**Background**

Quarries and recycling yards run single-toggle jaw crushers on rock, ore and concrete. The faces that do the breaking wear out and are replaced as a set: a fixed jaw plate on the front wall and a swing jaw plate on the moving jaw. We need a set for one crusher size, at 120 sets a year.

**Goals**

- Break slabby feed instead of letting flat pieces slip through.
- Last at least 500 working hours at 260 strokes a minute, although the lower half of the chamber wears fastest.
- Let fitters take hold of a plate from the front while its back is still against the wall, and nudge it with a pinch bar on the ground.
- Cost no more than €12,000 a set at the works, tooling included.

**Constraints**

- Peak crushing force 2,500 kN, at worst on a patch 100 by 50 mm.
- Closed-side setting 50 to 150 mm.
- Cheek plates 1,055 mm apart; leave at least 5 mm a side, as worn metal spreads.
- Each plate is held between a ledge and a wedge, both straight across the width. Their faces meet the wall 1,568 mm apart (fixed) and 1,548 mm (swing), lean inward 15° from square and reach 60 mm out. Two M36 bolts pull each wedge, 150 kN each.
- Back flat within 1 mm; mean pressure on the wall at most 5 MPa.
- At most 1,500 kg and 160 mm thick per plate; a set stacks within 300 mm.
- Existing lifting tools have a turning T head, 50 by 24 by 15 mm. One may briefly carry five times the plate's weight.
- Grit, rain and outdoor storage.
- The maker has a foundry for irons and carbon, low-alloy and stainless steels, plate cutting, welding, heavy machining, grinding, heat treatment and painting. Merchants supply plate, bar and fasteners.

The designer's answer:

## What the crusher does to a plate

Two load cases govern. With the force spread over the whole back, the wall sees a low mean pressure. With one lump on a 100 by 50 mm patch, the pressure is 2,500 kN / 5,000 mm² = 500 MPa, and the metal beneath must carry it straight to the wall. In 500 hours the plate takes 500 × 60 × 260 = 7.8 million strokes, so tension in cast surfaces matters as well as crushing.

The wedge only positions and holds the plate. It must not carry the crushing force.

## Breaking slabs and using both halves

| Choice | Option | Result |
|---|---|---|
| Face | Smooth | Flat pieces can slide through without being bent |
| | Teeth, crest facing crest | With 60 mm teeth and 50 mm between crests, the valleys leave 50 + 60 + 60 = 170 mm open |
| | **Teeth, crest facing valley** | Each slab is bent over two teeth by a third |
| Uneven wear | Twice the tooth height in the lower half | 130 + 60 = 190 mm thick, over the 160 mm limit |
| | Separate upper and lower plates | Needs a clamp in the middle of the wall, which has none |
| | **Ends alike, plate turned at half life** | Uses both halves with the same ledge and wedge |

The fixed plate has eight teeth and the swing plate seven, both at 130 mm pitch. Each pattern is symmetrical about the plate's centre, so crests still face valleys after either plate is turned. The swing plate's spare half pitch at each side becomes a low edge, 92 mm high, opposite the fixed plate's wide edge tooth.

Crests stand 130 mm from the back and valley floors 70 mm, which gives 60 mm of tooth. Flanks lean 25°, roots have a 20 mm radius and crests 25 mm. Ten teeth would not fit this form: a 104 mm pitch less an 81 mm valley leaves 23 mm for a crest whose two rounds need 32 mm.

The fixed plate's edge teeth rise to 141 mm. Both faces curve down by about 8 mm toward the tooth ends.

At the 50 mm setting, taken from crest to opposite valley, the nearest crest rounds have centres 62 mm apart. Less two 25 mm radii, that leaves 12 mm.

## A back that carries each tooth

A solid back would meet the mass limit. It would also add about 60 kg to the fixed plate, give 37% more area to grind and leave no room for a lifting head. I put pockets 200 by 80 by 20 mm under the valleys: 28 in the fixed plate, 24 in the swing plate. A 50 mm rib or a wider rim stays under every tooth.

The patch, lengthwise on a tooth, puts 500 MPa on a 50 mm rib even if nothing spreads along the tooth. If a test coupon confirms a yield strength of about 950 MPa, I allow 60%, or 570 MPa. Air cooling would leave plates this thick nearer 700 MPa, with 420 MPa allowed, so they are quenched in oil.

A lump pressed into a valley is another case: it forces two teeth apart and bends the metal over a pocket, which is 70 − 20 = 50 mm thick and thins to about 45 mm toward the plate's ends. I have not yet worked out that tension.

A band 460 mm long across the middle stays solid for the casting's risers.

## Gripping a plate that is against the wall

Eyes on the face would be smashed, and the ends are behind the ledge and wedge. So four slots, 70 by 30 mm, pass through valley floors into pockets. The T head goes in lengthwise and makes a quarter turn. Its 55.5 mm diagonal turns on a flat pocket floor 56 mm wide, and the 20 mm depth leaves 5 mm between the 15 mm head and the wall.

The turned head overlaps the slot by 10 mm a side. In a flat lift, five times the fixed plate's weight is 63 kN; over 2 × 10 × 24 mm this presses with 131 MPa. The slots lie in valleys, between teeth that take the blows.

## Seating on the ledge and wedge

Each end has four pads with 15° faces, 54 mm high. The back is longer than the pad tops, so the slopes press the plate to the wall. This works only while friction is below tan 15° = 0.27, so the pads are greased at fitting.

Without friction, two bolts could load the pads with 300 / sin 15° = 1,160 kN. Over 622 by 56 mm that is 33 MPa.

Reliefs 46 mm wide separate the pads and let the cutter run out. The centre block stays as cast, 6.4 mm short of the wedge at the pad tops. It holds two blind recesses for the pinch bar.

## Steel that our foundry can pour

| Material | Verdict |
|---|---|
| Austenitic manganese steel | Its skin hardens under blows, so it would wear best; we do not pour it, and bought castings put the price at risk |
| Rolled wear plate | About 260 kg of valleys to mill out of each fixed plate |
| Cast 42CrMo4 | Hardens less deeply; our teeth are up to 141 mm thick |
| **Cast 34CrNiMo6** | Hardens deeper and is tougher; poured and treated in house |

The price decides this choice. The cost is a shorter wear life than manganese steel would give.

## Two patterns, 240 castings

Foam would need 240 new patterns a year. Two wooden patterns in resin-bonded sand serve the whole run.

| Piece | Material | Process |
|---|---|---|
| Fixed jaw plate | 34CrNiMo6 | Sand cast, stress relieved, milled, oil quenched and tempered to about 38 HRC, ground on back and pads, painted |
| Swing jaw plate | 34CrNiMo6 | The same, from its own pattern |

- **Parting:** the mould parts 22 mm from the back, just past the pocket floors. Sides and slots have 1.5° of draft each way, and pockets 10°.
- **Cores:** the end recesses face across the draw and need them.
- **Pads:** between the parting and the back their slopes flare against the draw, so they are cast overlong and milled.
- **Feeding:** two risers 420 mm across fit side by side on the solid band. Their stubs come off when the back is milled. The farthest tooth end is 593 mm from a riser, against a reach of about 4.5 × 130 = 585 mm, so the tooth ends get chills.
- **Finish:** only back and pads are machined. They stay bare and oiled; the rest is painted, once the sides of any casting over 1,040 mm wide have been ground back to that by hand.

Nothing is bought for the set itself. Wedges, bolts and lifting tools belong to the crusher.

## Stacking and fitting

For storage, the swing plate lies on its back and the fixed plate is lowered onto its crests.

In the crusher:

1. Grease the pads and hang the plate by its two upper slots.
2. Lower it into the ledge, push it to the wall and centre it by steel rule. At top and bottom, the gaps from its two sides to the crusher's side walls may differ by 5 mm at most, which is 2.5 mm off centre.
3. Fit and tighten the wedge with the crane still holding, then measure again. If the plate has moved too far, slacken the wedge and centre it anew.
4. Remove the tools, fit the cheek plates and check that at least 5 mm is left at each.

## Check against the brief

| Target | Verdict |
|---|---|
| Break slabby feed | To be tested |
| 500 hours | To be tested; this steel does not work-harden as manganese steel does |
| Grip from the front, plate on wall | Met once the slots are cleared of fines: 5 mm behind the head |
| Pinch bar | Met: two recesses at each end |
| €12,000 a set | Not costed; served by in-house steel, reusable patterns and few machined faces; casting, heat treatment, machining and patterns are to be added up before release |
| 2,500 kN on one patch | To be tested: rib 500 MPa against 570 allowed, if the steel yields at 950 MPa or more; tension too, with the valleys over pockets to be worked out first |
| 50 to 150 mm setting | Met only with plates centred: 12 mm clear at 50 mm, under 1 mm with both plates off centre |
| At least 5 mm at each cheek | Met only within 2.5 mm of centre and at most 1,040 mm wide: 7.5 − 2.5 = 5 mm |
| Ledge and wedge | Met: 1,568 and 1,548 mm at the back, 15° |
| Flat within 1 mm | Missed as yet: the 0.5 mm or so left for grinding may not cover the bow from quenching; to be measured after hardening |
| Wall pressure up to 5 MPa | Met: 2,500 kN / 1.18 m² = 2.1 MPa |
| 1,500 kg each | Met: about 1,280 and 1,190 kg |
| 160 mm thick | Met: 141 mm |
| 300 mm stack | Met: 130 + 141 = 271 mm |
| Five times weight on one tool | Met in a flat lift: 131 MPa under the head, where even a yield of 700 MPa would allow 420; upright lift to be tested |
| Grit, rain and storage | To be tested; paint and oil protect, but bare seats need care |

Weak spots:

- Tension in the cast surfaces, not least at the end recesses, is still to be tested. For a lump in a valley, over a pocket or slot, it must also be calculated before release, with 7.8 million strokes in mind.
- Oil quenching may bow a plate by more than the 0.5 mm or so that grinding can remove. Before release, a larger grinding allowance has to be worked out on the first castings, and will cost grinding time. The model does not yet have this larger allowance.
- Hardness and yield strength through the thick teeth need a test coupon before release, and the far tooth ends need checking for voids.
- If both plates sat hard against opposite cheeks, under 1 mm would remain between teeth at the 50 mm setting. Centring them matters: with each 2.5 mm off centre, 8 mm remains, so the fitters measure both before and after the wedge is tight. Before release, a test has to show that the wedge holds each plate there in running.

design.py (build123d, millimetres) builds the pieces and their assembly, and ends with product, the parts list, where each made piece names the folder of its shop programs. Its other words: joins: how the copies of a body hold; order: each copy with the way it comes from, and how far; part_of: the larger machine; carries: the load of its use; yearly: how many are made in a year; spec: the ratings, loads, sizes and flows of such a product.

FILE: design.py
"""Fixed jaw plate of a single-toggle jaw crusher, lying on the swing plate that it works against."""
from math import radians, sin, tan

from build123d import *


MATERIAL = "alloy steel 34CrNiMo6"

# Both plates: back on z = 0, teeth along x, ends alike so that a half-worn plate can be turned
FIXED_LENGTH, SWING_LENGTH = 1520, 1500  # of the teeth
WIDTH = 1040
PARTING_Z, DRAFT = 22, 1.5  # the mould parts just past the pocket floors
CAST_R = 4

# Teeth
PITCH = 130
FIXED_TEETH = 8
SWING_TEETH = 7  # in the crusher each faces a valley of the fixed plate
CREST_Z, CREST_R = 130, 25
ROOT_Z, ROOT_R = 70, 20
FLANK_ANGLE = 25
RUN_OUT, FALL = 320, 10  # the face curves down toward each end
EDGE_Z, EDGE_SLOPE, EDGE_R = 142, 7, 6  # flat-topped edge teeth of the fixed plate
LIP_Z, LIP_R = 92, 15  # low edges of the swing plate

# Ends: four bevelled pads for the crusher's ledge and wedge (no public standard), and a centre block
PAD_OUT, PAD_HEIGHT, PAD_FILLET = 24, 54, 3
PAD_BEVEL = 15  # greased at fitting, so that the wedge draws the plate to the wall
RELIEF_Y = (140, 370)  # gaps beside the pads
RELIEF_WIDTH, RELIEF_R = 46, 10
CENTRE_OUT = 4  # left as cast, clear of the wedge

# Two blind recesses in each centre block, where a pinch bar shifts the plate
RECESS_WIDTH, RECESS_HEIGHT, RECESS_DEPTH = 60, 30, 20
RECESS_PITCH, RECESS_Z = 120, 27
RECESS_R, RECESS_DRAFT = 12, 15

# Pockets in the back lie under the valleys, so that each tooth stands on a bearing rib
POCKET_X = (330, 590)  # rows on each side of the solid middle band that takes the risers
POCKET_LENGTH, POCKET_WIDTH, POCKET_DEPTH = 200, 80, 20
POCKET_R, POCKET_FILLET, POCKET_DRAFT = 25, 10, 10

# Four lifting slots in the valleys: the 50 x 24 x 15 T head of a locking lifting tool turns in the pocket behind
SLOT_LENGTH, SLOT_WIDTH = 70, 30
SLOT_X = 550

CRUSHING_FORCE = 2_500_000  # newtons at the peak of a stroke

PARTING = Plane.XY.offset(PARTING_Z)
FROM_LEFT = (Align.MIN, Align.CENTER)
FROM_BACK = (Align.CENTER, Align.MIN)


def valleys(count):
    """Section of the round-rooted vees between the teeth."""
    apex = ROOT_Z + ROOT_R - ROOT_R / sin(radians(FLANK_ANGLE))
    half = (EDGE_Z - apex) * tan(radians(FLANK_ANGLE))
    with BuildSketch() as section:
        with GridLocations(PITCH, 0, count, 1):
            Polygon((0, apex), (half, EDGE_Z), (-half, EDGE_Z), align=None)
        fillet(section.vertices().group_by(Axis.Y)[0], ROOT_R)
    return section.sketch


def wall_rims(part, axis, above):
    """The edges of the two outermost faces along an axis, from a height up."""
    walls = part.faces().sort_by(axis)
    return (walls[0].edges() + walls[-1].edges()).filter_by_position(Axis.Z, above, EDGE_Z)


def toothed_slab(section, length, side_r):
    """The tooth section, run along the plate and trimmed to its drafted sides and ends."""
    end = length / 2 + PAD_OUT
    with BuildPart() as slab:
        with BuildLine(Plane.XZ):
            level = Line((0, 0), (end - RUN_OUT, 0))
            TangentArc(level @ 1, (end, -FALL), tangent=level % 1)
        with BuildSketch(Plane.YZ):
            add(section)
        sweep()
        mirror(about=Plane.YZ)
        with BuildSketch(PARTING):
            Rectangle(length, WIDTH)
        extrude(amount=EDGE_Z, taper=DRAFT, mode=Mode.INTERSECT)
        fillet(wall_rims(slab.part, Axis.Y, LIP_Z - FALL), side_r)
        fillet(wall_rims(slab.part, Axis.X, PARTING_Z + CAST_R), CAST_R)
    return slab.part


def seat_slab(length, pad_out=PAD_OUT):
    """The plate up to the top of its wedge pads and centre blocks."""
    end = length / 2
    with BuildPart() as slab:
        with BuildSketch(PARTING):
            Rectangle(end + pad_out + CAST_R, WIDTH, align=FROM_LEFT)
            with Locations([(end, side * y) for y in RELIEF_Y for side in (1, -1)]):
                RectangleRounded(2 * pad_out, RELIEF_WIDTH, RELIEF_R, align=FROM_LEFT, mode=Mode.SUBTRACT)
            with Locations((end + CENTRE_OUT, 0)):
                Rectangle(RELIEF_WIDTH, 2 * RELIEF_Y[0], align=FROM_LEFT, mode=Mode.SUBTRACT)
            mirror(about=Plane.YZ)
        extrude(amount=ROOT_Z, taper=DRAFT, both=True)
        with BuildSketch(Plane.XZ) as profile:
            Trapezoid(length + 2 * pad_out, PAD_HEIGHT, 90 - PAD_BEVEL, align=FROM_BACK)
            with Locations((0, PARTING_Z)):
                Trapezoid(length, PAD_HEIGHT + PAD_FILLET - PARTING_Z, 90 - DRAFT, align=FROM_BACK)
            fillet(profile.vertices().group_by(Axis.Y)[1].sort_by(Axis.X)[1:-1], PAD_FILLET)
        extrude(amount=WIDTH, both=True, mode=Mode.INTERSECT)
    return slab.part


def back_pockets(teeth):
    with BuildPart() as pockets:
        with BuildSketch():
            with Locations([(side * x, 0) for x in POCKET_X for side in (1, -1)]):
                with GridLocations(0, PITCH, 1, teeth - 1):
                    RectangleRounded(POCKET_LENGTH, POCKET_WIDTH, POCKET_R)
        extrude(amount=POCKET_DEPTH, taper=POCKET_DRAFT)
        fillet(pockets.edges().group_by(Axis.Z)[-1], POCKET_FILLET)
    return pockets.part


def bar_recesses(length):
    """The room of the two recesses in the end toward +x."""
    with BuildPart() as recesses:
        with BuildSketch(Plane.YZ.offset(length / 2 + CENTRE_OUT)):
            with Locations((0, RECESS_Z)), GridLocations(RECESS_PITCH, 0, 2, 1):
                RectangleRounded(RECESS_WIDTH, RECESS_HEIGHT, RECESS_R)
        extrude(amount=-RECESS_DEPTH, taper=RECESS_DRAFT)
        fillet(recesses.edges().group_by(Axis.X)[0], CAST_R)
        extrude(recesses.faces().group_by(Axis.X)[-1], CAST_R)
    return recesses.part


def lifting_slots(teeth):
    with BuildPart() as slots:
        with BuildSketch(PARTING):
            with GridLocations(2 * SLOT_X, (teeth - 4) * PITCH, 2, 2):
                SlotOverall(SLOT_LENGTH, SLOT_WIDTH)
        extrude(amount=ROOT_Z, taper=-DRAFT, both=True)
    return slots.part


def jaw_plate(section, length, teeth, side_r):
    with BuildPart() as plate:
        add(toothed_slab(section, length, side_r))
        add(seat_slab(length))
        add(back_pockets(teeth), mode=Mode.SUBTRACT)
        recesses = bar_recesses(length)
        with PolarLocations(0, 2):
            add(recesses, mode=Mode.SUBTRACT)
        add(lifting_slots(teeth), mode=Mode.SUBTRACT)
    return plate.part


def make_fixed_jaw_plate():
    side = WIDTH / 2
    shoulder = side - (EDGE_Z - CREST_Z) / tan(radians(EDGE_SLOPE))
    with BuildSketch() as section:
        Polygon((-side, 0), (side, 0), (side, EDGE_Z), (shoulder, CREST_Z), (-shoulder, CREST_Z), (-side, EDGE_Z), align=None)
        add(valleys(FIXED_TEETH - 1), mode=Mode.SUBTRACT)
        fillet(section.vertices().filter_by_position(Axis.Y, CREST_Z - CREST_R, EDGE_Z - EDGE_R), CREST_R)
    return jaw_plate(section.sketch, FIXED_LENGTH, FIXED_TEETH, EDGE_R)


def make_swing_jaw_plate():
    with BuildSketch() as section:
        Rectangle(WIDTH, LIP_Z, align=FROM_BACK)
        Rectangle(SWING_TEETH * PITCH, CREST_Z, align=FROM_BACK)
        add(valleys(SWING_TEETH + 1), mode=Mode.SUBTRACT)
        fillet(section.vertices().group_by(Axis.Y)[-2].sort_by(Axis.X)[1:-1], LIP_R)
        fillet(section.vertices().group_by(Axis.Y)[-1], CREST_R)
    return jaw_plate(section.sketch, SWING_LENGTH, SWING_TEETH, LIP_R)


if __name__ == "__main__":
    assembly = Compound(children=[
        Location(((SWING_LENGTH - FIXED_LENGTH) / 2, 0, 0)) * make_swing_jaw_plate(),  # Swing jaw plate-1
        Location((0, 0, CREST_Z)) * make_fixed_jaw_plate(),  # Fixed jaw plate-1
    ])

product = {
    "name": "Jaw crusher fixed jaw plate, on its swing plate",
    "yearly": 120,
    "part_of": "single-toggle jaw crusher",
    "pieces": {  # back ribs and wedge pads are bare and oiled, not painted
        "Fixed jaw plate": {"folder": "fixed_jaw_plate", "material": MATERIAL, "finish": "#a9aba8 paint"},
        "Swing jaw plate": {"folder": "swing_jaw_plate", "material": MATERIAL, "finish": "#a9aba8 paint"},
    },
    # Stacked as stored; in the crusher they stand face to face, each wedged to its own jaw
    "joins": [["Fixed jaw plate-1", "Swing jaw plate-1", "rests"]],
    "order": [
        {"put": ["Swing jaw plate-1"]},
        {"put": ["Fixed jaw plate-1"], "from": [0, 0, 1], "travel": 2 * CREST_Z},
    ],
    "carries": [{"on": ["Fixed jaw plate-1"], "newtons": CRUSHING_FORCE}],
    "spec": {
        "size": [FIXED_LENGTH + 2 * PAD_OUT, WIDTH, CREST_Z + EDGE_Z],  # height before the edge is rounded
        "grams": 2_470_000,
        "loads": [{"on": "Fixed jaw plate-1", "newtons": CRUSHING_FORCE, "way": [0, 0, -1], "at": [0, PITCH / 2, 2 * CREST_Z]}],
        # The crusher maker's own faces, to no public standard
        "mates": [[f"{kind} jaw plate-1", face] for kind in ("Fixed", "Swing")
                  for face in ("flat jaw seat", f"wedge pads {PAD_BEVEL} degrees", "lifting tool slots")],
    },
}
